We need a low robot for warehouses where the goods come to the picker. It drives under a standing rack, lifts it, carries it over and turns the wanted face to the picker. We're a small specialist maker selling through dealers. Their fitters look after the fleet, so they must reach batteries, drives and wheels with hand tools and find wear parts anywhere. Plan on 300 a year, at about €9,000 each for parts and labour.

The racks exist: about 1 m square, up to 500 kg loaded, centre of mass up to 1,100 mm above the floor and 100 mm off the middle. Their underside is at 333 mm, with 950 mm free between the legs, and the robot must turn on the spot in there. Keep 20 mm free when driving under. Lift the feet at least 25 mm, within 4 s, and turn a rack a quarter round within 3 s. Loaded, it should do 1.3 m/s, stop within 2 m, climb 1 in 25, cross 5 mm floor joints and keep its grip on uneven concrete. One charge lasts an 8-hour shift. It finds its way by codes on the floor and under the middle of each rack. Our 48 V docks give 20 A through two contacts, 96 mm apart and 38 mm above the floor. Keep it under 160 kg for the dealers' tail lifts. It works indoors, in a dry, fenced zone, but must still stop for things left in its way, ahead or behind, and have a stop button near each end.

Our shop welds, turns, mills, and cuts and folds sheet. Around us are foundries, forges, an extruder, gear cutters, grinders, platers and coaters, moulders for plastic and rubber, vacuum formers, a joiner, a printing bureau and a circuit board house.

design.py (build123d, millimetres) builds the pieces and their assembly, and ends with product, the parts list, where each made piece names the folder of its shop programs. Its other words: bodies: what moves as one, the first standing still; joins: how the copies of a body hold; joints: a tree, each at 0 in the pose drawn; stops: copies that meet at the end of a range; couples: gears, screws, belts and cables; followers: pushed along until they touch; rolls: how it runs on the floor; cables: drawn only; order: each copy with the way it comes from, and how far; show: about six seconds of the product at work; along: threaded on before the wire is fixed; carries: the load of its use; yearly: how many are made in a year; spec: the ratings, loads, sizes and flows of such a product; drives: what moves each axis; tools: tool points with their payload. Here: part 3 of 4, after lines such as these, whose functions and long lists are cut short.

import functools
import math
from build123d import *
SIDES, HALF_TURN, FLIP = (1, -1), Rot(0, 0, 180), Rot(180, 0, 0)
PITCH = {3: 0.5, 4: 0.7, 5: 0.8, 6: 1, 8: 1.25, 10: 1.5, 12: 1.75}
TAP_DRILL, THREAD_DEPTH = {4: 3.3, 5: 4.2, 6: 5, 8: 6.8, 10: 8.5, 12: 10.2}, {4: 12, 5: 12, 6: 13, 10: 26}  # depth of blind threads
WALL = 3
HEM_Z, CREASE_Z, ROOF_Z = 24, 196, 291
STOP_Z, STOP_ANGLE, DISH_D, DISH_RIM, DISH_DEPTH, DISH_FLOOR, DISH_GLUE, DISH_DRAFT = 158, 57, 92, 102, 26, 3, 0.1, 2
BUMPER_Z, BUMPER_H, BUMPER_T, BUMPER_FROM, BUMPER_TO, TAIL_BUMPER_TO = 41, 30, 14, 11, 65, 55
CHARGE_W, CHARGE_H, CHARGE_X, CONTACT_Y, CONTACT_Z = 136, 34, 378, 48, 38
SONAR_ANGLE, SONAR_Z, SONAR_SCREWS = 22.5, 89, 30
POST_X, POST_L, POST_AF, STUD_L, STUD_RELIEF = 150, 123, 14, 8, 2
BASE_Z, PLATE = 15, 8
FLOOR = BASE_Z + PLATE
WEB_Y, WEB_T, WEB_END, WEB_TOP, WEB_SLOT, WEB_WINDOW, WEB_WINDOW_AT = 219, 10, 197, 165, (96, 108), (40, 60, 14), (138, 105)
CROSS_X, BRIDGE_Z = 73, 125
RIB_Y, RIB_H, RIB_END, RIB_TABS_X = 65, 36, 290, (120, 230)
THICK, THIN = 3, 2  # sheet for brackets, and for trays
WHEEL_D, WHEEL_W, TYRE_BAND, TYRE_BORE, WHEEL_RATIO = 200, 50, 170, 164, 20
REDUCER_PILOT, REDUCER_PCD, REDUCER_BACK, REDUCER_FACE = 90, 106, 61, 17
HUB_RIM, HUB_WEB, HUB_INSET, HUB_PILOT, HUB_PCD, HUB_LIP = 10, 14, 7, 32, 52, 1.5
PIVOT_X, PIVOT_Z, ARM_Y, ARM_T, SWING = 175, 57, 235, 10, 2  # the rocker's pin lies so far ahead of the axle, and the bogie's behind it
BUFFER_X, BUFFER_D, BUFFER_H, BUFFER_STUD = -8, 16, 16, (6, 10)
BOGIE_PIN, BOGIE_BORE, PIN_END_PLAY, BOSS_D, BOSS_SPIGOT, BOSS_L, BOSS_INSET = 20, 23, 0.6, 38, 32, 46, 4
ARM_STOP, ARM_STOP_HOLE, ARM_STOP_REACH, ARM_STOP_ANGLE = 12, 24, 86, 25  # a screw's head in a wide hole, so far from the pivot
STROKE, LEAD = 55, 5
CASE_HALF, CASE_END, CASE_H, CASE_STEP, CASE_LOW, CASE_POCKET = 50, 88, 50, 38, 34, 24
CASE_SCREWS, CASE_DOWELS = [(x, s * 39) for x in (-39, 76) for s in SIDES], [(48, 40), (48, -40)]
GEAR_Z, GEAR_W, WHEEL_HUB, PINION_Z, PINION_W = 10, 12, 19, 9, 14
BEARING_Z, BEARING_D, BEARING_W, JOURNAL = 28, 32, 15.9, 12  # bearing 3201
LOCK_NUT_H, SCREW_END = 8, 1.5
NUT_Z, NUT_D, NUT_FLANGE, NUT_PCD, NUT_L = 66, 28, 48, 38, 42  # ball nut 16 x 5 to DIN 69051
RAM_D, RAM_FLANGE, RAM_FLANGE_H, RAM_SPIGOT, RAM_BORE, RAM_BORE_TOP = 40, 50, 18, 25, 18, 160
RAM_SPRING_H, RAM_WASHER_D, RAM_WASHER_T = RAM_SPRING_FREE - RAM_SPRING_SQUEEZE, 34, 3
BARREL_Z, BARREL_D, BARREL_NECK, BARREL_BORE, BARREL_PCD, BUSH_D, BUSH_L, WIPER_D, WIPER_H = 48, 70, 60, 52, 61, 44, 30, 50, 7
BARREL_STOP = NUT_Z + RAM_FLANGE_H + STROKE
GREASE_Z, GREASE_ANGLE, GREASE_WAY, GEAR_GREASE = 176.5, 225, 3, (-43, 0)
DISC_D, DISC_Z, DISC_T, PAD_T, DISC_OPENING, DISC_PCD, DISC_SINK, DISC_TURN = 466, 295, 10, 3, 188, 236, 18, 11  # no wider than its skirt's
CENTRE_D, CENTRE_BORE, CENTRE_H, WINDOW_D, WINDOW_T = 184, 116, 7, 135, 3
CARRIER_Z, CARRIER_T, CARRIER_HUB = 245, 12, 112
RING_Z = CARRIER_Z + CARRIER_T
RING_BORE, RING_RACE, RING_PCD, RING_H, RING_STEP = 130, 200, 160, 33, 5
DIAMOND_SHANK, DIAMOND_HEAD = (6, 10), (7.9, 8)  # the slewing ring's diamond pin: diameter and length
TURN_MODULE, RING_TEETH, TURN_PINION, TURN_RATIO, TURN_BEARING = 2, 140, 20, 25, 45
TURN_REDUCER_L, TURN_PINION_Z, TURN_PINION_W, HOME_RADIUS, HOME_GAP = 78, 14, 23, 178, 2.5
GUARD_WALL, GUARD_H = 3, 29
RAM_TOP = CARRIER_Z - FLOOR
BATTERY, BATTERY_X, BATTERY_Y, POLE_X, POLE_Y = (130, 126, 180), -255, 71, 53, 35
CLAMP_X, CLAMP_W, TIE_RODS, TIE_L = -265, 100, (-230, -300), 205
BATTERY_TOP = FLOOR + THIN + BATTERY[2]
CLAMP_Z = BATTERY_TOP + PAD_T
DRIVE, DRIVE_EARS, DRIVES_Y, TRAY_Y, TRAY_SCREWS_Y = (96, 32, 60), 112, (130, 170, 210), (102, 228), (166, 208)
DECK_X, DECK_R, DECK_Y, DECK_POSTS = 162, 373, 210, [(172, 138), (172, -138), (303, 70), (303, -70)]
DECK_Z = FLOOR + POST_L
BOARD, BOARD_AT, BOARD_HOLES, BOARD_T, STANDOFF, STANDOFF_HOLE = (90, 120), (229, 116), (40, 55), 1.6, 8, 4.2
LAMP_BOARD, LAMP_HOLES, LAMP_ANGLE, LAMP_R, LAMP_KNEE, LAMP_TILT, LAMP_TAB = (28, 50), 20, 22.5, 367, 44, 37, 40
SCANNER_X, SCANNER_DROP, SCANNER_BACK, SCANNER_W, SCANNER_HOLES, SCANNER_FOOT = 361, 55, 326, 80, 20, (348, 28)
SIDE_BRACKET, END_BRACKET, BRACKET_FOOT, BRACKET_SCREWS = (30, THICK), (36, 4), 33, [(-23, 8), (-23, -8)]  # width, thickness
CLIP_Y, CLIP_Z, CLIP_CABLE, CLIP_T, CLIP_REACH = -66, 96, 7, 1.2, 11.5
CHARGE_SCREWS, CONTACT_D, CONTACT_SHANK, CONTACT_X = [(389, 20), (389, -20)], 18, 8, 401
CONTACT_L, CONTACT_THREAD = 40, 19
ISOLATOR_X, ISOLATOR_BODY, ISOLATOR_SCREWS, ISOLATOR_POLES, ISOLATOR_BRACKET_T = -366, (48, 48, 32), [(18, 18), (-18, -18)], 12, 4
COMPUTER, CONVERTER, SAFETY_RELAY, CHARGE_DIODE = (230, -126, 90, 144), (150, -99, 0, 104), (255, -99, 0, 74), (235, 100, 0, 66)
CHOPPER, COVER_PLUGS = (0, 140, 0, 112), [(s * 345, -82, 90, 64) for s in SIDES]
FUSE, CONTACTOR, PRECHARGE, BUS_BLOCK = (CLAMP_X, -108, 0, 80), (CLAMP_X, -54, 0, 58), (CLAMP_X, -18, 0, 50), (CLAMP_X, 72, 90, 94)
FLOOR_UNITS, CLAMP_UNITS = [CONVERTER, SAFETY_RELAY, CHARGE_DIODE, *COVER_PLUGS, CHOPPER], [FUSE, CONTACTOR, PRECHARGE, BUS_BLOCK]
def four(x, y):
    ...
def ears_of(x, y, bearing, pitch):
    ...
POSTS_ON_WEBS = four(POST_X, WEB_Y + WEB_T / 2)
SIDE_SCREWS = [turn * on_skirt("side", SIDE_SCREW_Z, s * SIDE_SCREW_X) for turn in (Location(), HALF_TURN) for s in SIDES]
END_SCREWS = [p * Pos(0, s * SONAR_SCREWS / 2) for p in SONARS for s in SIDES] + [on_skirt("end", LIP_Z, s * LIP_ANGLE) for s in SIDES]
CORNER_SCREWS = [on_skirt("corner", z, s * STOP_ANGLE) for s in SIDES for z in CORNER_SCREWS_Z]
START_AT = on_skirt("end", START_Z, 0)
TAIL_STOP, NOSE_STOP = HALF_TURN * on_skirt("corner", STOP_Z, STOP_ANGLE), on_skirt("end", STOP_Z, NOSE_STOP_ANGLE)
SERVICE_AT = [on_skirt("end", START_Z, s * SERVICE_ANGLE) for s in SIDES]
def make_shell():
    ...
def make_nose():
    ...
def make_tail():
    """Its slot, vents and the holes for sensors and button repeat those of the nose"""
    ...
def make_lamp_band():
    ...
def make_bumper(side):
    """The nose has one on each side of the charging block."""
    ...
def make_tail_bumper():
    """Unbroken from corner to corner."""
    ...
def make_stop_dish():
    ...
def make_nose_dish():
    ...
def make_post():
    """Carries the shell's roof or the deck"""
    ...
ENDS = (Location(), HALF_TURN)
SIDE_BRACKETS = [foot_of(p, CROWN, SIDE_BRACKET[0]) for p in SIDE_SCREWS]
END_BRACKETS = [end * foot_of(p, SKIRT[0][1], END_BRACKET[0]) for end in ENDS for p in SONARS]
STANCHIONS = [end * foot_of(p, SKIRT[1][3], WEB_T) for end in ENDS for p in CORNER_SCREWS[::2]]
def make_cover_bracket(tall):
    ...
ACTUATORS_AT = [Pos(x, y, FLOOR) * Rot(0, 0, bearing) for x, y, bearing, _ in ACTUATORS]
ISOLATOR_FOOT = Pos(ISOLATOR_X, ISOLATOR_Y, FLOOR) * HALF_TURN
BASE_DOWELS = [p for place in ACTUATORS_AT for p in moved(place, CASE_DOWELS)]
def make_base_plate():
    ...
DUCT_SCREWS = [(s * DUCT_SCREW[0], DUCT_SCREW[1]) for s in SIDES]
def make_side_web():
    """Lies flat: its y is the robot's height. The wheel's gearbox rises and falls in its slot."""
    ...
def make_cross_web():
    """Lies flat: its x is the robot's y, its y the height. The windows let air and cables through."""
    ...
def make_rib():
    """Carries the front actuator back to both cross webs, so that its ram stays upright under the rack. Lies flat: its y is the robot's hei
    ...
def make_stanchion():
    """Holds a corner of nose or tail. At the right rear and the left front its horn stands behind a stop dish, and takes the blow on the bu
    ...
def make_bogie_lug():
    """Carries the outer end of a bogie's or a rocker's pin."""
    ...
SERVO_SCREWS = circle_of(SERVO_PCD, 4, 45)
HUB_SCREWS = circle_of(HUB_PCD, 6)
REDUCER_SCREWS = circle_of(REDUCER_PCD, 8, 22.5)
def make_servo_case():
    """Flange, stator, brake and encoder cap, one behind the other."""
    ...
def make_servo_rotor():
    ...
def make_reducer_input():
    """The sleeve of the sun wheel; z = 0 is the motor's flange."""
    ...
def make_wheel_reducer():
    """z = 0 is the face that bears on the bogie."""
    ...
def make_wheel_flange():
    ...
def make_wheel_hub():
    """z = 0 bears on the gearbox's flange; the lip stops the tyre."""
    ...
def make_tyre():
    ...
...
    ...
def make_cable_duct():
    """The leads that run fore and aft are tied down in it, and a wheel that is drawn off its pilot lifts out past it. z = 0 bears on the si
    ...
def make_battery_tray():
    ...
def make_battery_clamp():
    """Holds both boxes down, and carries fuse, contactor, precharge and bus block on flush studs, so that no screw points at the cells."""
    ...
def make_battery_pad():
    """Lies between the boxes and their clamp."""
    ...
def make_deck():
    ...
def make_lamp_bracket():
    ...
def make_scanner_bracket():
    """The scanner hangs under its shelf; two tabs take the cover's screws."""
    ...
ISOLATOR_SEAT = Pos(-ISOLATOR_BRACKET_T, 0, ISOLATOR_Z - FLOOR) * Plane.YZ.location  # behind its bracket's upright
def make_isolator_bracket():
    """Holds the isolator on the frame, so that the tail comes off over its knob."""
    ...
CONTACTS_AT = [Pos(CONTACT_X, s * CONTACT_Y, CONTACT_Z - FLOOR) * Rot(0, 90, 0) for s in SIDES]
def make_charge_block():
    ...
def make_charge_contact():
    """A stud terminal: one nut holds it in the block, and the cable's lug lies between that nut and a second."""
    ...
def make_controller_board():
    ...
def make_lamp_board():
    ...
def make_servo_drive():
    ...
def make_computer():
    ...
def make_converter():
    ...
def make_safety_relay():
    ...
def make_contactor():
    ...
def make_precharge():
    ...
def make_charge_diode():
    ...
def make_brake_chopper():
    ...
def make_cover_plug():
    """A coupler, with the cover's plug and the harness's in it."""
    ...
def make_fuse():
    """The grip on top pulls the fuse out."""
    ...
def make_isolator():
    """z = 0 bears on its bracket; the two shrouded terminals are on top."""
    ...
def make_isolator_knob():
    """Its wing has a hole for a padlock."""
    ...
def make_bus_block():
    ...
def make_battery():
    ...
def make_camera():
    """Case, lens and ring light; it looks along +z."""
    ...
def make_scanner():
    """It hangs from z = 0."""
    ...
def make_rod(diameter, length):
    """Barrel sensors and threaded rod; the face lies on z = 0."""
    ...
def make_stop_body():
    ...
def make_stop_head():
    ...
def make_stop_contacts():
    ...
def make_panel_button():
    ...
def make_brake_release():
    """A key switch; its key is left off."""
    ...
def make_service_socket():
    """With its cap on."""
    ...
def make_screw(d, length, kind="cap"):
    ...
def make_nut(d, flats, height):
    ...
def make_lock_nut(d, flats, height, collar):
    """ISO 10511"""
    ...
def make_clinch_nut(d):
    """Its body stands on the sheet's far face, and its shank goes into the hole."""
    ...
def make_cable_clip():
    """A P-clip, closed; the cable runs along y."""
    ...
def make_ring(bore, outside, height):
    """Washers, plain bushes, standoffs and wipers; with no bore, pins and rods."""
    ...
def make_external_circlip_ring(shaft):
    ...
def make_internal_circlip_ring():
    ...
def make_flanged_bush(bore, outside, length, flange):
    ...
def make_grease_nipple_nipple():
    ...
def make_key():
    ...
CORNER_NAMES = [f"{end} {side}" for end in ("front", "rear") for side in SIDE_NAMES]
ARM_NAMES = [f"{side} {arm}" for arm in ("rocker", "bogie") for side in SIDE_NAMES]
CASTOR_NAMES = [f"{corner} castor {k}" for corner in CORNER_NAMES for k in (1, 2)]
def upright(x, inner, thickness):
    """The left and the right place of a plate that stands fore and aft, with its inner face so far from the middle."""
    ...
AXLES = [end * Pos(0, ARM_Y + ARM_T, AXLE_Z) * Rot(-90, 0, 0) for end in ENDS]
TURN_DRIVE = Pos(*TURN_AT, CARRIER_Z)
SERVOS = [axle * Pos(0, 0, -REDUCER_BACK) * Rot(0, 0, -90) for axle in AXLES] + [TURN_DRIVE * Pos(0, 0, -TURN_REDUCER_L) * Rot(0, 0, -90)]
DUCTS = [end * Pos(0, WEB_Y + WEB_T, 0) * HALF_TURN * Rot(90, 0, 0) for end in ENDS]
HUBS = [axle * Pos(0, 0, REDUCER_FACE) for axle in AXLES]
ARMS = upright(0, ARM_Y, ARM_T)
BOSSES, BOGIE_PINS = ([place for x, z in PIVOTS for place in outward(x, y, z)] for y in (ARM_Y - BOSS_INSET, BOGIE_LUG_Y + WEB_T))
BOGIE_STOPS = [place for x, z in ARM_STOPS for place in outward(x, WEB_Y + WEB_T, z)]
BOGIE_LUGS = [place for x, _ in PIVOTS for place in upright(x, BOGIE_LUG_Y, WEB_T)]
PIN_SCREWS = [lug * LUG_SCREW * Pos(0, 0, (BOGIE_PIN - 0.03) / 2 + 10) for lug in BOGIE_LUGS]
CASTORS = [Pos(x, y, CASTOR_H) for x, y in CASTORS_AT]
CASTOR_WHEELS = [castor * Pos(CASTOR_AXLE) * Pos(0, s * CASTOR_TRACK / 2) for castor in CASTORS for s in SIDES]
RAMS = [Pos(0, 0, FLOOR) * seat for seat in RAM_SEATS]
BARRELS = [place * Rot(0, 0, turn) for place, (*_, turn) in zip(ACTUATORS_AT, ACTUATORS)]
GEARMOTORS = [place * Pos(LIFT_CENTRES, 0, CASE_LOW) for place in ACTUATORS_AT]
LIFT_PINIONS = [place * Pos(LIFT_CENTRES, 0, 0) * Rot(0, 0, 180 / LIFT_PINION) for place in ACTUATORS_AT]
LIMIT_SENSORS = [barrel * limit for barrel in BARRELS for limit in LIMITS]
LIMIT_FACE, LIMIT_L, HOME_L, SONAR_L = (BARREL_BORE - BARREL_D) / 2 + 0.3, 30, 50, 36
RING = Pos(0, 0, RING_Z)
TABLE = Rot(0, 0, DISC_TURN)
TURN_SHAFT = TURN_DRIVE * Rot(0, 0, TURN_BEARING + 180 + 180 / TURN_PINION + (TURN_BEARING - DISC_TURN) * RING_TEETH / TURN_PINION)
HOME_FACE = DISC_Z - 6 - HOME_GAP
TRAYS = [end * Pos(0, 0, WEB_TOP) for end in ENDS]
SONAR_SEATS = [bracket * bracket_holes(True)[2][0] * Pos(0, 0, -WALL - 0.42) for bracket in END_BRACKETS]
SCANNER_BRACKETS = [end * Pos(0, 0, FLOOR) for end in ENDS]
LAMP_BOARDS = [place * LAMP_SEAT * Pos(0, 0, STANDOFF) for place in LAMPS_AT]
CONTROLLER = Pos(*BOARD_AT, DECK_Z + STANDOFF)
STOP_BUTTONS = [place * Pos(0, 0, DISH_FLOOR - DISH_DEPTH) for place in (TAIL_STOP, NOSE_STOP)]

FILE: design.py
ISOLATOR = ISOLATOR_FOOT * ISOLATOR_SEAT
CONTACT_BACKS = [Pos(CHARGE_X - CONTACT_X, 0, FLOOR) * place * FLIP for place in CONTACTS_AT]
CLAMP_TOP, DECK_TOP = CLAMP_Z + THICK, DECK_Z + THIN
CLIP_AT = Pos(CROSS_X + PLATE / 2, CLIP_Y, CLIP_Z) * Rot(0, 90, 0)
PANEL_BUTTONS = [end * START_AT for end in ENDS]
KEY_AT, SOCKET_AT = (HALF_TURN * place for place in SERVICE_AT)
PANEL_NUT = Pos(0, 0, -WALL - 4.55)
# Clinch nuts: the sheet that each sits in, and its place
SMALL_NUTS = [*((f"Drive tray-{k + 1}", tray * Pos(p) * FLIP) for k, tray in enumerate(TRAYS) for p in DRIVE_SCREWS),
              *(("Deck-1", Pos(*p, DECK_Z) * FLIP) for p in DECK_NUTS)]
LARGE_NUTS = [*((f"Side bracket-{k + 1}", p * Pos(0, 0, -WALL - 0.05 - THICK) * FLIP) for k, p in enumerate(SIDE_SCREWS)),
              *((f"End bracket-{k + 1}", seat * Pos(0, s * SONAR_SCREWS / 2, -END_BRACKET[1]) * FLIP) for k, seat in enumerate(SONAR_SEATS) for s in SIDES),
              *((f"Scanner bracket-{k + 1}", bracket * place) for k, bracket in enumerate(SCANNER_BRACKETS)
                for place in [*(p * Pos(0, 0, -WALL - 0.1 - THICK) * FLIP for p in LIP_NUTS), *(Pos(*p, THICK) for p in FOOT_NUTS)])]
BRACKETS = [(SIDE_BRACKETS, SIDE_BRACKET[1]), (END_BRACKETS, END_BRACKET[1]), ([ISOLATOR_FOOT], ISOLATOR_BRACKET_T)]  # places, thickness
UNITS = [*((unit, FLOOR) for unit in FLOOR_UNITS), (COMPUTER, DECK_TOP)]


def each(shape, frames, points=((0, 0),), z=0, turn=Location()):
    """Copies of a shape at these points of each frame."""
    return [frame * Pos(x, y, z) * turn * shape for frame in frames for x, y in points]


def stand(unit, z):
    return Pos(unit[0], unit[1], z) * Rot(0, 0, unit[2])


WORLD = [Location()]

if __name__ == "__main__":
    assembly = Compound(children=[
        Pos(0, 0, BASE_Z) * make_base_plate(),  # Base plate-1
        *each(make_side_web(), upright(0, WEB_Y, WEB_T)),  # Side web
        *each(make_cross_web(), [Pos(s * CROSS_X - PLATE / 2, 0, 0) * Plane.YZ.location for s in SIDES]),  # Cross web
        *each(make_rib(), [Pos(0, s * RIB_Y + PLATE / 2, 0) * Rot(90, 0, 0) for s in SIDES]),  # Rib
        *each(make_stanchion(), [foot * Pos(0, WEB_T / 2) * Rot(90, 0, 0) for foot in STANCHIONS]),  # Stanchion
        *each(make_bogie_lug(), BOGIE_LUGS),  # Bogie lug
        *each(make_bogie_plate(), ARMS),  # Bogie plate
        *each(make_rocker(), ARMS),  # Rocker

        *each(make_buffer(), [arm * BUFFER_SEAT for arm in ARMS]),  # Buffer
        *each(make_bogie_boss(), BOSSES),  # Bogie boss
        *each(make_castor_seat(), [castor * end for castor, end in zip(CASTORS, 2 * ENDS)]),  # Castor seat
        *each(make_flanged_bush(BOGIE_PIN, BOGIE_BORE, 16.5, 30), [boss * end for boss in BOSSES for end in (FLIP, Pos(0, 0, BOSS_L))]),  # Bogie bush
        *each(make_bogie_pin(), BOGIE_PINS),  # Bogie pin
        *each(make_external_circlip_ring(BOGIE_PIN), BOGIE_PINS, z=-BOGIE_PIN_L - 1.3),  # Bogie circlip
        *each(make_screw(ARM_STOP, 12), BOGIE_STOPS),  # Bogie stop
        *each(make_wheel_reducer(), AXLES),  # Wheel gearbox
        *each(make_wheel_flange(), AXLES),  # Wheel gearbox flange
        *each(make_reducer_input(), SERVOS[:2]),  # Wheel gearbox input
        *each(make_servo_case(), SERVOS),  # Servo motor
        *each(make_servo_rotor(), SERVOS),  # Servo rotor
        *each(make_screw(5, 16), SERVOS, SERVO_SCREWS, -8, FLIP),  # Servo screw
        *each(make_screw(6, 16), AXLES, REDUCER_SCREWS, 8),  # Gearbox screw
        *each(make_wheel_hub(), HUBS),  # Wheel hub
        *each(make_tyre(), HUBS, z=-HUB_INSET),  # Tyre
        *each(make_ring(TYRE_BORE, TYRE_BAND, WHEEL_W), HUBS, z=-HUB_INSET),  # Tyre band
        *each(make_screw(8, 25), HUBS, HUB_SCREWS, HUB_WEB),  # Wheel screw
        *each(make_screw(4, 10, "set"), PIN_SCREWS),  # Pin screw
        *each(make_castor_plate(), CASTORS),  # Castor plate
        *each(make_castor_fork(), CASTORS),  # Castor fork
        *each(make_castor_wheel(), CASTOR_WHEELS),  # Castor wheel
        *each(make_screw(6, 12), CASTORS, CASTOR_SCREWS, -4, FLIP),  # Castor screw
        *each(make_ring(0, 6, 16), WORLD, BASE_DOWELS, BASE_Z),  # Case dowel
        *each(make_gear_case(), ACTUATORS_AT),  # Gear case
        *each(make_bearing_ring(True), ACTUATORS_AT, z=BEARING_Z),  # Screw bearing outer
        *each(make_bearing_ring(False), ACTUATORS_AT, z=BEARING_Z),  # Screw bearing inner
        *each(make_internal_circlip_ring(), ACTUATORS_AT, z=BEARING_TOP),  # Bearing circlip
        *each(make_ball_screw(), ACTUATORS_AT),  # Ball screw
        *each(make_ball_nut(), RAMS, z=NUT_Z),  # Ball nut
        *each(make_screw(5, 20), RAMS, NUT_SCREWS, NUT_Z - 10, FLIP),  # Nut screw
        *each(make_ram(), RAMS),  # Ram
        *each(make_barrel(), BARRELS),  # Barrel
        *each(make_ring(RAM_D + 0.02, BUSH_D, BUSH_L), [place * Pos(0, 0, z) for place in ACTUATORS_AT for z in (BARREL_STOP + 1, RAM_TOP - WIPER_H - 2 - BUSH_L)]),  # Ram bush
        *each(make_ring(RAM_D - 0.05, WIPER_D, WIPER_H - 1), ACTUATORS_AT, z=RAM_TOP - WIPER_H),  # Wiper
        *each(make_screw(4, 30), ACTUATORS_AT, BARREL_SCREWS, CASE_POCKET + SINK, FLIP),  # Barrel screw
        *each(make_key(), ACTUATORS_AT, [(JOURNAL / 2 - 2.5, 0)], GEAR_Z + 7, Rot(0, 90, 0)),  # Wheel key
        *each(make_lift_wheel(), ACTUATORS_AT, z=GEAR_Z),  # Lift wheel
        *each(make_nut(10, 16, LOCK_NUT_H), ACTUATORS_AT, z=GEAR_Z - LOCK_NUT_H),  # Spindle nut
        *each(make_gearmotor_case(), GEARMOTORS),  # Lift motor
        *each(make_gearmotor_output(), LIFT_PINIONS, z=CASE_LOW),  # Lift motor output
        *each(make_screw(4, 12), GEARMOTORS, GEARHEAD_SCREWS, CASE_POCKET + SINK - CASE_LOW, FLIP),  # Lift motor screw
        *each(make_lift_pinion(), LIFT_PINIONS, z=PINION_Z),  # Lift pinion
        *each(make_ring(4.3, 16, 1.2), LIFT_PINIONS, z=PINION_Z - 1.2),  # Lift pinion washer
        *each(make_screw(4, 10), LIFT_PINIONS, z=PINION_Z - 1.2, turn=FLIP),  # Lift pinion screw
        *each(make_rod(8, LIMIT_L), LIMIT_SENSORS, z=LIMIT_FACE, turn=FLIP),  # Limit sensor
        *each(make_nut(8, 13, 4), LIMIT_SENSORS + [Pos(*HOME_AT, RING_Z)]),  # Sensor nut
        *each(make_grease_nipple_nipple(), [place for case, barrel in zip(ACTUATORS_AT, BARRELS) for place in (case * Pos(*GEAR_GREASE, CASE_H), barrel * BARREL_GREASE)]),  # Grease nipple
        *each(make_screw(6, 40), ACTUATORS_AT, CASE_SCREWS, CASE_LOW),  # Case screw
        Pos(0, 0, CARRIER_Z) * make_carrier(),  # Carrier-1
        *each(make_ram_spring(), WORLD, RAMS_AT, RING_Z),  # Ram spring
        *each(make_ring(11, RAM_WASHER_D, RAM_WASHER_T), RAMS, z=RAM_END),  # Ram washer
        *each(make_screw(10, 25), RAMS, z=RAM_END + RAM_WASHER_T),  # Ram screw
        TURN_DRIVE * make_turn_reducer(),  # Turn gearbox-1
        TURN_SHAFT * make_turn_output(),  # Turn gearbox output-1
        SERVOS[2] * make_reducer_input(),  # Turn gearbox input-1
        *each(make_screw(5, 20, "button"), [RING], TURN_SCREWS),  # Turn gearbox screw
        RING * make_pinion_guard(),  # Pinion guard-1
        *each(make_screw(4, 10, "button"), [RING], GUARD_SCREWS, GUARD_WALL),  # Guard screw
        TURN_SHAFT * Pos(0, 0, TURN_PINION_Z) * make_turn_pinion(),  # Turn pinion-1
        TURN_SHAFT * Pos(0, 0, TURN_PINION_Z + TURN_PINION_W) * make_ring(5.3, 20, 1.2),  # Turn pinion washer-1
        TURN_SHAFT * Pos(0, 0, TURN_PINION_Z + TURN_PINION_W + 1.2) * make_screw(5, 12),  # Turn pinion screw-1
        Pos(*RING_DOWELS[0], CARRIER_Z) * make_ring(0, 8, 20),  # Ring dowel-1
        Pos(*RING_DOWELS[1], RING_Z - DIAMOND_SHANK[1]) * make_diamond_pin(),  # Ring diamond pin-1
        RING * make_inner_ring(),  # Slewing ring inner-1
        RING * TABLE * make_outer_ring(),  # Slewing ring outer-1
        *each(make_screw(8, 35), [RING], RING_SCREWS, RING_H - 9),  # Ring screw
        RING * Pos(0, 0, RING_H) * make_window(),  # Window-1
        RING * Pos(0, 0, RING_H) * make_centre_ring(),  # Centre ring-1
        *each(make_screw(4, 16, "button"), [RING], CENTRE_SCREWS, RING_H + CENTRE_H),  # Centre screw
        Pos(*HOME_AT, HOME_FACE) * make_rod(8, HOME_L),  # Home sensor-1
        TABLE * Pos(0, 0, DISC_Z) * make_disc(),  # Disc-1
        TABLE * Pos(0, 0, DISC_Z + DISC_T) * make_pad(),  # Pad-1
        TABLE * Pos(0, 0, DISC_Z) * make_table_skirt(),  # Table skirt-1
        *each(make_screw(4, 10, "flanged"), [TABLE], DRUM_SCREWS, DISC_Z - WALL, FLIP),  # Skirt screw
        TABLE * Pos(*FLAG_AT, DISC_Z) * FLIP * make_screw(6, 10),  # Home flag-1
        *each(make_screw(8, 25, "countersunk"), [TABLE], DISC_SCREWS, DISC_Z + DISC_T - 0.04),  # Disc screw
        Pos(0, 0, BRIDGE_Z) * make_camera_bridge(),  # Camera bridge-1
        *each(make_camera(), [Pos(0, 0, BRIDGE_Z + THICK), Pos(0, 0, BRIDGE_Z) * FLIP]),  # Camera
        *each(make_screw(4, 16), WORLD, CAMERA_SCREWS, BRIDGE_Z + THICK + 3),  # Camera screw
        *each(make_lock_nut(4, 7, 3.2, 1.8), WORLD, CAMERA_SCREWS, BRIDGE_Z - 3, FLIP),  # Camera nut
        *each(make_screw(4, 10), WORLD, BRIDGE_SCREWS, BRIDGE_Z + THICK),  # Bridge screw
        *each(make_drive_tray(), TRAYS),  # Drive tray
        *each(make_screw(4, 10), TRAYS, TRAY_SCREWS, THICK),  # Tray screw
        *each(make_servo_drive(), TRAYS, [(0, y) for y in DRIVES_Y], THICK),  # Servo drive
        *each(make_screw(4, 10, "button"), TRAYS, DRIVE_SCREWS, THICK + 3),  # Drive screw
        *each(make_cable_duct(), DUCTS),  # Cable duct
        *each(make_screw(5, 10, "button"), DUCTS, DUCT_SCREWS, THIN),  # Duct screw
        Pos(BATTERY_X, 0, FLOOR) * make_battery_tray(),  # Battery tray-1
        *each(make_rod(6, TIE_L), WORLD, [(x, 0) for x in TIE_RODS], BASE_Z + TIE_L),  # Tie rod
        *each(make_nut(6, 10, 5.2), WORLD, [(x, 0) for x in TIE_RODS], FLOOR + THIN),  # Tie nut
        *each(make_lock_nut(6, 10, 5.2, 1.8), WORLD, [(x, 0) for x in TIE_RODS], CLAMP_TOP),  # Clamp nut
        *each(make_battery(), WORLD, [(BATTERY_X, s * BATTERY_Y) for s in SIDES], FLOOR + THIN),  # Battery
        Pos(CLAMP_X, 0, BATTERY_TOP) * make_battery_pad(),  # Battery pad-1
        Pos(CLAMP_X, 0, CLAMP_Z) * make_battery_clamp(),  # Battery clamp-1
        stand(CONVERTER, FLOOR) * make_converter(),  # Converter-1
        stand(SAFETY_RELAY, FLOOR) * make_safety_relay(),  # Safety relay-1
        stand(CHARGE_DIODE, FLOOR) * make_charge_diode(),  # Charge diode-1
        stand(CHOPPER, FLOOR) * make_brake_chopper(),  # Brake chopper-1
        *each(make_cover_plug(), [stand(unit, FLOOR) for unit in COVER_PLUGS]),  # Cover plug
        stand(CONTACTOR, CLAMP_TOP) * make_contactor(),  # Contactor-1
        stand(PRECHARGE, CLAMP_TOP) * make_precharge(),  # Precharge-1
        stand(FUSE, CLAMP_TOP) * make_fuse(),  # Main fuse-1
        stand(BUS_BLOCK, CLAMP_TOP) * make_bus_block(),  # Bus block-1
        stand(COMPUTER, DECK_TOP) * make_computer(),  # Computer-1
        *each(make_screw(4, 8), [Pos(x, y, z + 3) for unit, z in UNITS for x, y in ears_of(*unit)]),  # Unit screw
        *each(make_ring(0, 4, 12), WORLD, CLAMP_STUDS, CLAMP_Z),  # Clamp stud
        *each(make_lock_nut(4, 7, 3.2, 1.8), WORLD, CLAMP_STUDS, CLAMP_TOP + 3),  # Stud nut
        Pos(0, 0, FLOOR) * make_charge_block(),  # Charge block-1
        *each(make_charge_contact(), [Pos(0, 0, FLOOR) * place for place in CONTACTS_AT]),  # Charge contact
        *each(make_nut(8, 13, 6.8), [back * Pos(0, 0, z) for z in (0, 6.8 + 1.6) for back in CONTACT_BACKS]),  # Contact nut
        *each(make_ring(8.4, 16, 1.6), CONTACT_BACKS, z=6.8),  # Contact lug
        *each(make_screw(5, 40), WORLD, CHARGE_SCREWS, FLOOR + CHARGE_H - 1),  # Block screw
        *each(make_scanner_bracket(), SCANNER_BRACKETS),  # Scanner bracket
        *each(make_scanner(), SCANNER_BRACKETS, [(SCANNER_X, 0)], SHELF),  # Laser scanner
        *each(make_screw(3, 8, "button"), SCANNER_BRACKETS, SCANNER_SCREWS, SHELF + THICK),  # Scanner screw
        *each(make_screw(5, 16, "button"), SCANNER_BRACKETS, FOOT_NUTS, -PLATE, FLIP),  # Foot screw
        *each(make_cover_bracket(False), SIDE_BRACKETS),  # Side bracket
        *each(make_cover_bracket(True), END_BRACKETS),  # End bracket
        ISOLATOR_FOOT * make_isolator_bracket(),  # Isolator bracket-1
        *each(make_screw(5, 10), [foot * Pos(0, 0, t) for feet, t in BRACKETS for foot in feet], BRACKET_SCREWS),  # Bracket screw
        ISOLATOR * make_isolator(),  # Isolator-1
        ISOLATOR * make_isolator_knob(),  # Isolator knob-1
        *each(make_screw(4, 10, "button"), [ISOLATOR], ISOLATOR_SCREWS, ISOLATOR_BRACKET_T),  # Isolator screw
        *each(make_clinch_nut(4), [place for _, place in SMALL_NUTS]),  # Small clinch nut
        *each(make_clinch_nut(5), [place for _, place in LARGE_NUTS]),  # Large clinch nut
        CLIP_AT * make_cable_clip(),  # Cable clip-1
        CLIP_AT * Pos(CLIP_REACH, 0, 2 * CLIP_T) * make_screw(4, 10, "button"),  # Clip screw-1
        *each(make_rod(12, SONAR_L), SONAR_SEATS, z=2),  # Ultrasonic sensor
        *each(make_nut(12, 18, 6), SONAR_SEATS, z=-END_BRACKET[1] - 6),  # Sonar nut
        *each(make_post(), [Pos(x, y, WEB_TOP) for x, y in POSTS_ON_WEBS] + [Pos(x, y, FLOOR) for x, y in DECK_POSTS]),  # Post
        Pos(0, 0, DECK_Z) * make_deck(),  # Deck-1
        *each(make_screw(4, 10), WORLD, DECK_POSTS, DECK_TOP),  # Deck screw
        *each(make_lamp_bracket(), LAMPS_AT),  # Lamp bracket
        *each(make_screw(4, 8), LAMPS_AT, LAMP_FEET, THIN),  # Lamp screw
        *each(make_ring(3, STANDOFF_HOLE, STANDOFF), [Pos(x, y, DECK_Z) for x, y in DECK_STANDOFFS] + [place * seat for place in LAMPS_AT for seat in LAMP_STANDOFFS]),  # Standoff
        CONTROLLER * make_controller_board(),  # Controller board-1
        *each(make_lamp_board(), LAMP_BOARDS),  # Lamp board
        *each(make_screw(3, 6, "button"), [CONTROLLER * Pos(x, y) for x, y in four(*BOARD_HOLES)] + [place * Pos(0, s * LAMP_HOLES) for place in LAMP_BOARDS for s in SIDES], z=BOARD_T),  # Board screw
        Location() * make_shell(),  # Shell-1
        Location() * make_lamp_band(),  # Lamp band-1
        Location() * make_nose(),  # Nose-1
        Location() * make_tail(),  # Tail-1
        *each(make_screw(4, 10, "flanged"), WORLD, POSTS_ON_WEBS, ROOF_Z),  # Roof screw
        *each(make_screw(5, 10, "flanged"), SIDE_SCREWS + [end * place for end in ENDS for place in END_SCREWS]),  # Cover screw
        *each(make_screw(5, 10, "flanged"), [end * place for end in ENDS for place in CORNER_SCREWS]),  # Corner screw
        Location() * make_bumper(1),  # Left bumper-1
        Location() * make_bumper(-1),  # Right bumper-1
        HALF_TURN * make_tail_bumper(),  # Tail bumper-1
        PANEL_BUTTONS[0] * make_panel_button(),  # Start button-1
        PANEL_BUTTONS[0] * PANEL_NUT * make_nut(30, 35, 4),  # Start button nut-1
        PANEL_BUTTONS[1] * make_panel_button(),  # Power button-1
        PANEL_BUTTONS[1] * PANEL_NUT * make_nut(30, 35, 4),  # Power button nut-1
        KEY_AT * make_brake_release(),  # Brake release-1
        KEY_AT * PANEL_NUT * make_nut(30, 35, 4),  # Brake release nut-1
        SOCKET_AT * make_service_socket(),  # Service socket-1
        SOCKET_AT * PANEL_NUT * make_nut(30, 35, 4),  # Service socket nut-1
        TAIL_STOP * make_stop_dish(),  # Stop dish-1
        NOSE_STOP * make_nose_dish(),  # Nose dish-1
        *each(make_stop_body(), STOP_BUTTONS),  # Stop button body
        *each(make_stop_head(), STOP_BUTTONS),  # Stop button head
        *each(make_ring(22, 29, 6), STOP_BUTTONS, z=-DISH_FLOOR - 6),  # Stop button nut
        *each(make_stop_contacts(), STOP_BUTTONS),  # Stop button contacts
    ])


# ================================================================ Product
def xyz(place, x=0, y=0, z=0):
    return [round(v, 3) for v in (place * Pos(x, y, z)).position]


def way(place, x=0, y=0, z=1):
    return [round(v, 5) for v in (place * Pos(x, y, z)).position - place.position]


def copies(name, count, unit=0):
    """The names of the copies that belong to one unit of several."""
    return [f"{name}-{unit * count + k + 1}" for k in range(count)]


def of(unit, *names):
    return [f"{name}-{unit + 1}" for name in names]


def made(name, material, finish, **more):
    return {name: {"folder": name.lower().replace(" ", "_"), "material": material, "finish": finish, **more}}


def bought(name, label, material=None, finish=None, grams=None, **more):
    return {name: {"bought": label, **{k: v for k, v in (("material", material), ("finish", finish), ("grams", grams)) if v}, **more}}


def threads(d, points, z0, z1, male=False, pitch=None):
    return [{"male": male, "d": d, "pitch": pitch or PITCH[d], "from": [round(x, 3), round(y, 3), z0], "to": [round(x, 3), round(y, 3), z1]} for x, y in points]


AXIS = [(0, 0)]
STEEL, SHEET, ALLOY, FRAME_PAINT = "mild steel S235", "steel DC01", "aluminium 6061-T6", "dark grey paint"
ARM_STEEL = "structural steel S355"
SERVO = "brushless servo motor 48 V 400 W, 1.27 N m, 3000 rpm, 60 mm flange, with 24 V brake and encoder"
WHEEL_GEARBOX = "planetary wheel gearbox 20:1, 90 mm, sealed flange output on taper roller bearings, 80 N m, 6 kN radial"
TURN_GEARBOX = "planetary gearbox 25:1, 60 mm, output on taper roller bearings, 40 N m, 2.5 kN radial"
LIFT_MOTOR = "servo gear motor 48 V 100 W, planetary 5:1, 1.5 N m, 600 rpm, with 24 V brake and encoder"
BALL_SCREW = "ball screw and nut 16 x 5, end machined, 13.5 kN"
SLEWING_RING = "four-point slewing ring 130 x 284 x 38, sealed, 140 hardened outer teeth of module 2"
TYRE = f"press-on polyurethane tyre 200 x 50 on a steel band bored {TYRE_BORE} H8, 600 kg"
CASTOR = "twin-wheel swivel castor for guided vehicles, 2 wheels 75 x 20 polyurethane, 300 kg"
ISOLATOR_SWITCH = "battery isolator switch 80 V 100 A, quarter turn, lockable, with shrouded terminals"  # in the tail
STOP = "emergency stop button 22 mm, 60 mm head, twist release, 2 NC"
START = "panel push button 30 mm, stainless, momentary, 24 V 5 A"
POWER = "panel push button 30 mm, stainless, latching, 72 V 5 A"  # in the tail
RELEASE = "panel key switch 30 mm, stainless, maintained, 2 NO + 2 NC, 24 V 5 A"  # in the tail
SERVICE = "panel charging socket 30 mm, 2 shrouded poles, 72 V 30 A, with cap"  # in the tail
EDGE = f"self-adhesive safety edge {BUMPER_H} x {BUMPER_T}, 24 V contact strip that trips at 3 mm"
# Screws are set with medium threadlocker; those through plastic carry a dry locking patch instead, as the liquid cracks ABS
SCREWS = {"Servo screw": "ISO4762 M5x16", "Gearbox screw": "ISO4762 M6x16", "Wheel screw": "ISO4762 M8x25", "Isolator screw": "ISO7380 M4x10",
          "Pin screw": "ISO4026 M4x10", "Bogie stop": "ISO4762 M12x12", "Castor screw": "ISO4762 M6x12", "Nut screw": "ISO4762 M5x20",
          "Barrel screw": "ISO4762 M4x30", "Lift motor screw": "ISO4762 M4x12", "Lift pinion screw": "ISO4762 M4x10", "Case screw": "ISO4762 M6x40",
          "Ram screw": "ISO4762 M10x25", "Turn gearbox screw": "ISO7380 M5x20", "Guard screw": "ISO7380 M4x10",
          "Turn pinion screw": "ISO4762 M5x12", "Ring screw": "ISO4762 M8x35", "Centre screw": "ISO7380 M4x16", "Home flag": "ISO4762 M6x10",
          "Camera screw": "ISO4762 M4x16", "Bridge screw": "ISO4762 M4x10",
          "Tray screw": "ISO4762 M4x10", "Drive screw": "ISO7380 M4x10", "Unit screw": "ISO4762 M4x8", "Clamp stud": "STUD M4x12", "Stud nut": "ISO10511 M4",
          "Block screw": "ISO4762 M5x40", "Scanner screw": "ISO7380 M3x8", "Foot screw": "ISO7380 M5x16",
          "Bracket screw": "ISO4762 M5x10", "Deck screw": "ISO4762 M4x10", "Lamp screw": "ISO4762 M4x8", "Board screw": "ISO7380 M3x6",
          "Clip screw": "ISO7380 M4x10", "Duct screw": "ISO7380 M5x10",
          "Sensor nut": "ISO4035 M8x1", "Sonar nut": "ISO4035 M12x1", "Camera nut": "ISO10511 M4", "Tie nut": "ISO4032 M6", "Clamp nut": "ISO10511 M6",
          "Small clinch nut": "CLINCH M4", "Large clinch nut": "CLINCH M5",
          "Case dowel": "ISO2338 6x16", "Ring dowel": "ISO2338 8x20", "Standoff": "STANDOFF M3x8", "Tie rod": f"ROD M6x{TIE_L}"}

pieces = {
    **made("Base plate", STEEL, FRAME_PAINT, threads=threads(6, DECK_POSTS + [(x, 0) for x in TIE_RODS], PLATE, 0)),

    **made("Side web", STEEL, FRAME_PAINT,
           threads=[{"male": False, "d": 6, "pitch": 1, "from": [s * POST_X, WEB_TOP, WEB_T / 2], "to": [s * POST_X, WEB_TOP - THREAD_DEPTH[6], WEB_T / 2]}
                    for s in SIDES]),
    **made("Cross web", STEEL, FRAME_PAINT), **made("Rib", STEEL, FRAME_PAINT), **made("Stanchion", STEEL, FRAME_PAINT),
    **made("Bogie lug", STEEL, FRAME_PAINT), **made("Bogie plate", ARM_STEEL, FRAME_PAINT), **made("Bogie boss", STEEL, FRAME_PAINT), **made("Castor seat", STEEL, FRAME_PAINT),
    **made("Rocker", ARM_STEEL, FRAME_PAINT), **made("Bogie pin", "steel C45", "blackened steel"), **made("Wheel hub", ALLOY, "aluminium"),
    **made("Gear case", ALLOY, "aluminium"), **made("Barrel", ALLOY, "aluminium"), **made("Ram", "steel C45", "chrome"),
    **made("Lift wheel", "alloy steel 42CrMo4", "blackened steel"), **made("Lift pinion", "alloy steel 42CrMo4", "blackened steel"),
    **made("Turn pinion", "case-hardening steel 16MnCr5", "blackened steel"),
    **made("Carrier", STEEL, "zinc steel"), **made("Disc", ALLOY, "#8a877c paint"), **made("Pad", "rubber", "#2a2724 rubber"),
    **made("Battery pad", "rubber", "black rubber"), **made("Centre ring", ALLOY, "black anodised aluminium"), **made("Pinion guard", "PETG", "yellow plastic"),
    **made("Window", "acrylic", "clear"),
    **made("Camera bridge", SHEET, "black paint"), **made("Scanner bracket", SHEET, "black paint"), **made("End bracket", STEEL, "black paint"),
    **made("Deck", SHEET, "black paint"), **made("Lamp bracket", SHEET, "black paint"), **made("Isolator bracket", STEEL, "black paint"),
    **made("Drive tray", SHEET, "zinc steel"), **made("Battery tray", SHEET, "zinc steel"), **made("Battery clamp", SHEET, "zinc steel"),
    **made("Side bracket", SHEET, "zinc steel"), **made("Cable duct", SHEET, "zinc steel"),
    **made("Post", ALLOY, "aluminium", threads=threads(6, AXIS, -STUD_L, -STUD_RELIEF, True)),
    **made("Charge block", "acetal (POM)", "black plastic"),
    **made("Charge contact", "brass C360", "nickel", threads=threads(8, AXIS, -CONTACT_L, CONTACT_THREAD - CONTACT_L, True)),
    **made("Controller board", "FR4", "green"), **made("Lamp board", "FR4", "blue"),
    **made("Shell", "ABS", "#ecebe4 plastic"), **made("Nose", "ABS", "#17191b plastic"), **made("Tail", "ABS", "#17191b plastic"),
    **made("Lamp band", "PC", "#c9d3ee translucent plastic"), **made("Table skirt", "ABS", "#17191b plastic"),
    **made("Stop dish", "ABS", "#e3c53a plastic"), **made("Nose dish", "ABS", "#e3c53a plastic"),
    **bought("Servo motor", SERVO, "aluminium", "black paint", 1350), **bought("Servo rotor", SERVO, "steel", "bright steel", 350),
    **bought("Wheel gearbox", WHEEL_GEARBOX, "steel", "blackened steel", 1900, threads=threads(5, SERVO_SCREWS, -REDUCER_BACK, 12 - REDUCER_BACK)),
    **bought("Wheel gearbox flange", WHEEL_GEARBOX, "steel", "bright steel", 950, threads=threads(8, HUB_SCREWS, REDUCER_FACE, REDUCER_FACE - 16)),
    **bought("Wheel gearbox input", WHEEL_GEARBOX, "steel", "bright steel", 130),
    **bought("Turn gearbox", TURN_GEARBOX, "steel", "grey steel", 800,
             threads=threads(5, SERVO_SCREWS, -TURN_REDUCER_L, 12 - TURN_REDUCER_L) + threads(5, SERVO_SCREWS, 0, -11)),
    **bought("Turn gearbox output", TURN_GEARBOX, "steel", "bright steel", 260,
             threads=threads(5, AXIS, TURN_PINION_Z + TURN_PINION_W - 0.5, TURN_PINION_Z + TURN_PINION_W - 13.5)),
    **bought("Turn gearbox input", TURN_GEARBOX, "steel", "bright steel", 130),
    **bought("Tyre", TYRE, "polyurethane rubber", "#55554e rubber", 520), **bought("Tyre band", TYRE, "steel", "grey steel", 620),
    **bought("Castor plate", CASTOR, "steel", "zinc steel", 260), **bought("Castor fork", CASTOR, "steel", "zinc steel", 340),
    **bought("Castor wheel", CASTOR, "polyurethane", "grey plastic", 210),
    **bought("Buffer", "polyurethane buffer 16 x 16, 95 Shore A, on a steel plate with stud M6 x 10", "polyurethane rubber", "black rubber", 8,
             threads=threads(BUFFER_STUD[0], AXIS, -BUFFER_STUD[1], 0, True)),
    **bought("Bogie bush", "flanged composite bush 20 x 23 x 16.5, flange 30", "bronze", "bronze", 16),
    **bought("Bogie circlip", "shaft circlip DIN 471 20 x 1.2, groove 19 x 1.3", "spring steel", "blackened steel", 1.308),
    **bought("Grease nipple", "grease nipple M6, DIN 71412 A, straight", "steel", "zinc steel", 3.1, threads=threads(6, AXIS, -5.5, 0, True)),
    **bought("Ram bush", "wrapped composite bush 40 x 44 x 30", "bronze", "bronze", 58),
    **bought("Wiper", "rod wiper 40 x 50 x 6, metal cased", "rubber NBR", "black rubber", 12),
    **bought("Bearing circlip", "bore circlip DIN 472 32 x 1.2, groove 33.7 x 1.3", "spring steel", "blackened steel", 2.277),
    **bought("Contact lug", "ring cable lug M8 for 6 mm2, tinned copper", "copper", "tin", 2),  # its crimp barrel is left off
    **bought("Contact nut", "ISO4032 M8", "brass", "brass"),
    **bought("Spindle nut", "bearing lock nut M10 x 1 x 8, 16 across flats, self-locking", "steel", "blackened steel", 9,
             threads=threads(10, AXIS, 0, LOCK_NUT_H, False, 1)),
    **bought("Cable clip", "nylon P-clip 7 mm, 10 wide, M4, black", "PA6", "black plastic", 0.7),
    **bought("Lift pinion washer", "large or penny washer M4, 16 x 1.2, zinc steel", "steel", "zinc steel", 2),
    **bought("Turn pinion washer", "large or penny washer M5, 20 x 1.2, zinc steel", "steel", "zinc steel", 3),
    **bought("Ram washer", "extra large washer ISO7094 M10, 34 x 3, zinc steel", "steel", "zinc steel", 19),
    **bought("Ram spring", "disc spring 50 x 25.4 x 2 to DIN 2093 B, 3.4 high free and 2.7 as fitted, 3490 N", "spring steel 51CrV4", "blackened steel", 22.87),
    **bought("Wheel key", "parallel key DIN6885 A 4 x 4 x 10, steel C45", "steel", "bright steel", 1),
    **{k: v for ring, grams in (("outer", 36), ("inner", 20))
       for k, v in bought(f"Screw bearing {ring}", "double-row angular contact ball bearing 3201-2RS, 12 x 32 x 15.9", "bearing steel", "bright steel", grams).items()},
    **bought("Ball screw", BALL_SCREW, "bearing steel", "bright steel", 200, threads=threads(10, AXIS, SCREW_END, GEAR_Z + 0.5, True, 1)),
    **bought("Ball nut", BALL_SCREW, "bearing steel", "grey steel", 190),
    **bought("Lift motor", LIFT_MOTOR, "aluminium", "black paint", 1000, threads=threads(4, GEARHEAD_SCREWS, 0, 9)),
    **bought("Lift motor output", LIFT_MOTOR, "steel", "bright steel", 120, threads=threads(4, AXIS, PINION_Z + 0.5 - CASE_LOW, PINION_Z + 11.5 - CASE_LOW)),
    **bought("Slewing ring inner", SLEWING_RING, "alloy steel", "blackened steel", 4500, threads=threads(4, CENTRE_SCREWS, RING_H, RING_H - 10)),
    **bought("Slewing ring outer", SLEWING_RING, "alloy steel", "grey steel", 6900, threads=threads(8, DISC_SCREWS, RING_H + RING_STEP, RING_H + RING_STEP - 20)),
    **bought("Ring diamond pin", "diamond locating pin, hardened and ground, press-in shank 6 m6 x 10, head 7.9 x 8 with lands of 2", "steel", "bright steel", 4),
    **bought("Limit sensor", "inductive proximity sensor M8 x 1 x 30, 2 mm range, 24 V", "brass", "nickel", 12, threads=threads(8, AXIS, 0, -LIMIT_L, True, 1)),
    **bought("Home sensor", "inductive proximity sensor M8 x 1 x 50, 4 mm range, 24 V", "brass", "nickel", 18, threads=threads(8, AXIS, 0, -HOME_L, True, 1)),
    **bought("Ultrasonic sensor", "ultrasonic sensor M12 x 1 x 36, 24 V, 0.8 m", "brass", "dark grey plastic", 25, threads=threads(12, AXIS, 0, -SONAR_L, True, 1)),
    **bought("Laser scanner", "2D laser obstacle scanner 24 V 4 W, 10 m, with switched fields, two stop outputs that fail open, and Ethernet", "PC", "black plastic", 160,
             threads=threads(3, four(SCANNER_HOLES, SCANNER_HOLES), 0, -8)),
    **bought("Camera", "code reading camera with lens and LED ring light, 24 V 4 W", "aluminium", "black paint", 170),
    **bought("Servo drive", "servo drive 48 V 12 A, 36 A peak, trips at 70 V, CANopen, with two-channel safe torque off, quick-stop and limit inputs, brake output with diode and fault contact",
             "aluminium", "dark grey paint", 300),
    **bought("Battery", "lithium-ion battery pack 24 V 38 Ah, 7 cells, 100 A peak, steel cased, for use in series, with shrouded terminals, BMS protection, thermistor and isolated CAN",
             "steel", "blue paint", 7000),
    **bought("Converter", "DC-DC converter 48 V to 24 V 150 W, input 36 to 75, fused", "aluminium", "aluminium", 260),
    **bought("Safety relay", "configurable two-channel safety relay 24 V 4 W, with CANopen, inputs for buttons, edges, scanners, reset and feedback, and three output groups, each with its own delay and restart",
             "PA6", "yellow plastic", 190),
    **bought("Contactor", "sealed DC contactor 80 V 100 A, coil 24 V 4 W with diode, with mirror contact", "PA6", "black plastic", 180),
    **bought("Precharge", "precharge module 48 V, relay with resistor 22 ohm 10 W, coil 24 V 1 W", "PA6", "grey plastic", 35),
    **bought("Charge diode", "ideal diode module 80 V 40 A", "aluminium", "aluminium", 110),
    **bought("Brake chopper", "brake chopper 48 V with resistor 3.9 ohm, cuts in at 62 V, 1 kW for 3 s, with thermal cut-out", "aluminium", "aluminium", 260),
    **bought("Cover plug", "plug coupler with two keyed, latching plugs, 2 contacts of 30 A and 16 of 6 A", "PA6", "grey plastic", 70),
    **bought("Main fuse", "pull-out fuse disconnect 80 V 80 A, finger-safe", "PA6", "red plastic", 80),
    **bought("Isolator", ISOLATOR_SWITCH, "PA6", "black plastic", 150, threads=threads(4, ISOLATOR_SCREWS, 0, -9)),
    **bought("Isolator knob", ISOLATOR_SWITCH, "PA6", "grey plastic", 25),
    **bought("Bus block", "covered distribution terminal block 100 A, with fused taps of 5 A, twice 25 A and twice 30 A", "PA6", "grey plastic", 190),
    **bought("Computer", "fanless industrial computer 24 V 20 W with Wi-Fi", "aluminium", "grey paint", 800),
    **{k: v for where, grams in (("Left", 110), ("Right", 110), ("Tail", 260)) for k, v in bought(f"{where} bumper", EDGE, "rubber EPDM", "#222426 rubber", grams).items()},
    **bought("Start button", START, "stainless steel", "stainless steel", 50, threads=threads(30, AXIS, 0, -18, True, 1.5)),
    **bought("Start button nut", START, "brass", "nickel", 10, threads=threads(30, AXIS, 0, 4, False, 1.5)),
    **bought("Power button", POWER, "stainless steel", "stainless steel", 50, threads=threads(30, AXIS, 0, -18, True, 1.5)),
    **bought("Power button nut", POWER, "brass", "nickel", 10, threads=threads(30, AXIS, 0, 4, False, 1.5)),
    **bought("Brake release", RELEASE, "stainless steel", "stainless steel", 60, threads=threads(30, AXIS, 0, -18, True, 1.5)),
    **bought("Brake release nut", RELEASE, "brass", "nickel", 10, threads=threads(30, AXIS, 0, 4, False, 1.5)),
    **bought("Service socket", SERVICE, "PA6", "black plastic", 35, threads=threads(30, AXIS, 0, -18, True, 1.5)),
    **bought("Service socket nut", SERVICE, "brass", "nickel", 10, threads=threads(30, AXIS, 0, 4, False, 1.5)),
    **bought("Stop button body", STOP, "PA6", "black plastic", 14, threads=threads(22, AXIS, -13, -0.5, True, 1.5)),
    **bought("Stop button head", STOP, "PA6", "#b5202a plastic", 30),
    **bought("Stop button nut", STOP, "PA6", "grey plastic", 4, threads=threads(22, AXIS, 0, 6, False, 1.5)),
    **bought("Stop button contacts", STOP, "PA6", "grey plastic", 28),
    **bought("Disc screw", "ISO10642 M8x25", finish="blackened steel"),
    **{k: v for name, d, finish, grams in (("Cover", 5, "stainless", 2.7), ("Corner", 5, "blackened", 2.7), ("Roof", 4, "zinc", 1.5), ("Skirt", 4, "zinc", 1.5))
       for k, v in bought(f"{name} screw", f"flanged button head screw ISO 7380-2 M{d} x 10", "stainless steel" if finish == "stainless" else "steel", f"{finish} steel", grams,
                          threads=threads(d, AXIS, 0, -10, True)).items()},
    **{name: {"bought": size} for name, size in SCREWS.items()},
}

UP, DOWN, AHEAD, BACK = [0, 0, 1], [0, 0, -1], [1, 0, 0], [-1, 0, 0]
RING_PINS = ["Ring dowel-1", "Ring diamond pin-1"]
bodies = {
    "frame": ["Base plate-1"],
    "lift": [*copies("Ram", 3), *copies("Ball nut", 3), *copies("Nut screw", 12), *copies("Ram spring", 3), *copies("Ram washer", 3), *copies("Ram screw", 3), "Carrier-1",
             "Turn gearbox-1", "Servo motor-3", *copies("Servo screw", 4, 2),
             *copies("Turn gearbox screw", 4), "Pinion guard-1", *copies("Guard screw", 2), *RING_PINS, "Slewing ring inner-1", *copies("Ring screw", 8),
             "Window-1", "Centre ring-1", *copies("Centre screw", 4), "Home sensor-1", "Sensor nut-7"],
    "turntable": ["Slewing ring outer-1", "Disc-1", "Pad-1", "Home flag-1", *copies("Disc screw", 6), "Table skirt-1", *copies("Skirt screw", 6)],
    "turn pinion": of(0, "Turn gearbox output", "Turn pinion", "Turn pinion washer", "Turn pinion screw"),
    "turn rotor": ["Servo rotor-3", "Turn gearbox input-1"],
    "isolator": ["Isolator knob-1"],
}
joints = [
    {"name": "lift", "type": "slide", "on": "frame", "moves": "lift", "at": [0, 0, CARRIER_Z], "axis": UP, "range": [0, STROKE]},
    {"name": "turntable", "type": "hinge", "on": "lift", "moves": "turntable", "at": [0, 0, RING_Z + 19], "axis": UP},
    *({"name": name, "type": "hinge", "on": "lift", "moves": name, "at": xyz(TURN_DRIVE, z=z), "axis": UP}
      for name, z in (("turn pinion", 0), ("turn rotor", -TURN_REDUCER_L))),
    {"name": "isolator", "type": "hinge", "on": "frame", "moves": "isolator", "at": xyz(ISOLATOR), "axis": way(ISOLATOR), "range": [0, 90], "holds_by": ["Isolator knob-1", "Isolator-1"]},
]
couples = [
    {"follows": "turn pinion", "drive": "turntable", "ratio": -RING_TEETH / TURN_PINION, "between": ["Turn pinion-1", "Slewing ring outer-1"]},
    {"follows": "turn rotor", "drive": "turn pinion", "ratio": TURN_RATIO, "between": ["Turn gearbox input-1", "Turn gearbox output-1"], "unit": True},
]
stops = [{"joint": "lift", "at": 0, "between": ["Carrier-1", "Barrel-1"]}, {"joint": "lift", "at": STROKE, "between": ["Ram-1", "Barrel-1"]}]
for k, name in enumerate(("rear stop button", "front stop button")):
    pair = of(k, "Stop button head", "Stop button body")
    bodies[name] = pair[:1]
    joints.append({"name": name, "type": "slide", "on": "frame", "moves": name, "at": xyz(STOP_BUTTONS[k]), "axis": way(STOP_BUTTONS[k], z=-1), "range": [0, 5], "holds_by": pair})
    stops += [{"joint": name, "at": at, "between": pair} for at in (0, 5)]
# Ratings at the joints: 1.27 N m x 20 x 0.94 at a wheel; 1.27 x 175 x 0.9 at the table; 1.5 N m x 56/24 x 2 pi / 5 mm x 0.85 at each ram.
# The wheels' drives limit acceleration, not torque: 0.75 m/s2 in travel and 0.9 in a stop, 24 and 29 N m with a rack on the level. Ramps, castors and edges draw on the peak.
# On ramps, which the map names and the controller's tilt confirms, the robot keeps to 0.8 m/s and 0.5 m/s2: a stop down 3 degrees takes 33 N m and 0.8 m.
# The map names floor joints too: a robot that has stopped at one backs off 0.2 m and crosses it at 0.5 m/s.
# A rack's centre may lie 100 off the table's axis, 1100 high. A castor would lift at 210 standing, 133 at 0.75 m/s2 and 116 at 0.9.
# The worst placed rack pulls on a ram with 1.6 kN, under half of its disc spring's preload.
# The disc's rim stays 7 inside the edge of the roof's opening. The rack is set down 25 above the table's lowest place; from there the table
# creeps at 5 mm/s with the buzzer on, its drives' current is limited so that the rim presses with 150 N at most, and a ram that lags sends it up again.
# The table's peak is held to what its gearbox bears. The three rams are one slide here, which their drives keep level by the encoders
drives = [{"joint": "turntable", "by": ["Servo motor-3", "Servo rotor-3"], "rated": 200, "peak": 280, "speed": 100, "brake": True}]
followers = []
CLINCHED = [(f"{size} clinch nut-{k + 1}", *seat) for size, seats in (("Small", SMALL_NUTS), ("Large", LARGE_NUTS)) for k, seat in enumerate(seats)]
# Welds are fillet welds by MIG. Band and dishes are bonded with structural acrylic, the pad with contact adhesive, and the bumpers bring their own tape.
# Bushes, wipers and clinch parts are drawn at the size of their holes, without the oversize that they come with
joins = [*([web, "Base plate-1", "weld"] for web in copies("Side web", 2) + copies("Cross web", 2) + copies("Bogie lug", 4) + copies("Rib", 2)
           + copies("Stanchion", 4)),
         *([cross, other, "weld"] for cross in copies("Cross web", 2) for other in copies("Side web", 2) + copies("Rib", 2)),
         *([nut, sheet, "press"] for nut, sheet, _ in CLINCHED), *([stud, "Battery clamp-1", "press"] for stud in copies("Clamp stud", 8)),
         *([pin, "Base plate-1", "press"] for pin in copies("Case dowel", 6)), *([pin, "Carrier-1", "press"] for pin in RING_PINS),
         *([standoff, holder, "press"] for standoff, holder in zip(copies("Standoff", 8), ["Deck-1"] * 4 + ["Lamp bracket-1"] * 2 + ["Lamp bracket-2"] * 2)),
         ["Pad-1", "Disc-1", "glue"], ["Lamp band-1", "Shell-1", "glue"], ["Stop dish-1", "Tail-1", "glue"], ["Nose dish-1", "Nose-1", "glue"],
         ["Left bumper-1", "Nose-1", "glue"], ["Right bumper-1", "Nose-1", "glue"], ["Tail bumper-1", "Tail-1", "glue"]]


def put(names, source=UP, travel=320, **more):
    return {"put": [names] if isinstance(names, str) else names, **({} if "path" in more else {"from": source, "travel": travel}), **more}


def group(name, first, steps, source=UP, travel=320, **more):
    """What is built on the bench, and then brought in."""
    return [{"group": name, "steps": [{"put": [first] if isinstance(first, str) else first}, *steps]}, put("@" + name, source, travel, **more)]


def clinching(sheet):
    return [put(nut, way(place), 12) for nut, holder, place in CLINCHED if holder == sheet]


def with_nuts(*sheets):
    return [step for sheet in sheets for step in group(sheet.lower(), sheet, clinching(sheet))]


def servo_steps(k):
    return [put(of(k, "Servo motor", "Servo rotor"), way(SERVOS[k], z=-1), 60), put(copies("Servo screw", 4, k), way(SERVOS[k], z=-1), 140)]


def lamp_steps(k):
    board = LAMP_BOARDS[k]
    bench = [put(copies("Standoff", 2, k + 2), path=[way(board, z=-10), way(LAMPS_AT[k], -70, 0, 0)]),
             put(of(k, "Lamp board"), way(board), 40), put(copies("Board screw", 2, k + 2), way(board), 40)]
    return [*group(f"lamp {k + 1}", of(k, "Lamp bracket"), bench, UP, 100), put(copies("Lamp screw", 2, k), UP, 100)]


def arm_steps(k, name, plate, *more):
    """The bogie or rocker of this corner is welded and fitted out on the bench, and then pinned to the frame."""
    out, inward = way(BOSSES[k]), way(BOSSES[k], z=-1)
    bench = [put(of(k, "Bogie boss"), out, 30), put(of(k, "Castor seat"), inward, 30), *(put(bush, source, 40) for bush, source in zip(copies("Bogie bush", 2, k), (inward, out))),
             put(of(k, "Castor plate", "Castor fork") + copies("Castor wheel", 2, k), DOWN, 40), put(copies("Castor screw", 2, 2 * k), DOWN, 120),
             put(copies("Castor screw", 2, 2 * k + 1), path=[[0, 0, -12.5], [-60, 0, 0]]), *more]  # the fork swivels aside for the key
    return [*group(name, plate, bench), put(of(k, "Bogie pin"), out, 160), put(of(k, "Bogie circlip"), path=[way(BOSSES[k], z=-14), [0, 0, 160]]),
            put(of(k, "Pin screw"), way(PIN_SCREWS[k]), 30), put(of(k, "Bogie stop"), out, 120)]


def stop_steps(k, dish):
    out, inward = way(STOP_BUTTONS[k]), way(STOP_BUTTONS[k], z=-1)
    return group(dish.lower(), dish, [put(of(k, "Stop button body", "Stop button head"), out, 70), put(of(k, "Stop button nut"), inward, 50),
                                      put(of(k, "Stop button contacts"), inward, 50)], out, 130)


order = [{"put": ["Base plate-1"]}, put(copies("Side web", 2)), put(copies("Rib", 2)), put(copies("Cross web", 2)), put(copies("Bogie lug", 4)),
         put(copies("Stanchion", 4)), put(copies("Case dowel", 6)), put("Cable clip-1", AHEAD, 40), put("Clip screw-1", AHEAD, 40),
         put("Brake chopper-1"), put(copies("Unit screw", 2, 5))]

# The frame stands on four pins. Each rocker's tail passes about half of its castor's load to the bogie's crown, so the three wheels of a side share the load on any floor,
# and no spring lies under the rack. The drive wheels carry 34% of the loaded robot, 28 to 40% wherever the rack's centre is, and a castor 2.2 kN at most.
# They rise and fall by 6, and the frame's pitch adds half of that: enough for the foot and the crest of a ramp of 3 degrees. On a level floor the arms stand at 0.
# If a rack lies too far off, the stops put the frame on the castors after 2 degrees, with the base plate still 7 over the floor.
# The pins lie only 20 over the castors' axles, so an edge lifts a castor and never locks its arm, forward or in reverse.
# Twin wheels roll round each other as a castor swivels: a loaded turn on the spot starts with 130 N m, of 360 that the tyres give at a friction of 0.6.
for k, (name, arm, plate) in enumerate(zip(CORNER_NAMES, ARM_NAMES, copies("Rocker", 2) + copies("Bogie plate", 2))):
    swivel = f"{name} swivel"
    bodies |= {arm: [plate, *of(k, "Bogie boss", "Castor seat", "Castor plate"), *copies("Bogie bush", 2, k), *copies("Castor screw", 4, k)], swivel: of(k, "Castor fork")}
    joints += [{"name": arm, "type": "hinge", "on": "frame", "moves": arm, "at": xyz(BOSSES[k], z=BOSS_L / 2), "axis": [0, 1, 0], "range": [-SWING, SWING]},
               {"name": swivel, "type": "hinge", "on": arm, "moves": swivel, "at": xyz(CASTORS[k], z=-9), "axis": UP}]
    stops += [{"joint": arm, "at": s * SWING, "between": [plate, *of(k, "Bogie stop")]} for s in SIDES]
    joins += [*([part, plate, "weld"] for part in of(k, "Bogie boss", "Castor seat")), [*of(k, "Bogie circlip", "Bogie pin"), "snap"],
              *([bush, f"Bogie boss-{k + 1}", "press"] for bush in copies("Bogie bush", 2, k))]

for k, (name, place) in enumerate(zip(CASTOR_NAMES, CASTOR_WHEELS)):
    bodies[name] = of(k, "Castor wheel")
    joints.append({"name": name, "type": "hinge", "on": f"{CORNER_NAMES[k // 2]} swivel", "moves": name, "at": xyz(place), "axis": [0, 1, 0]})
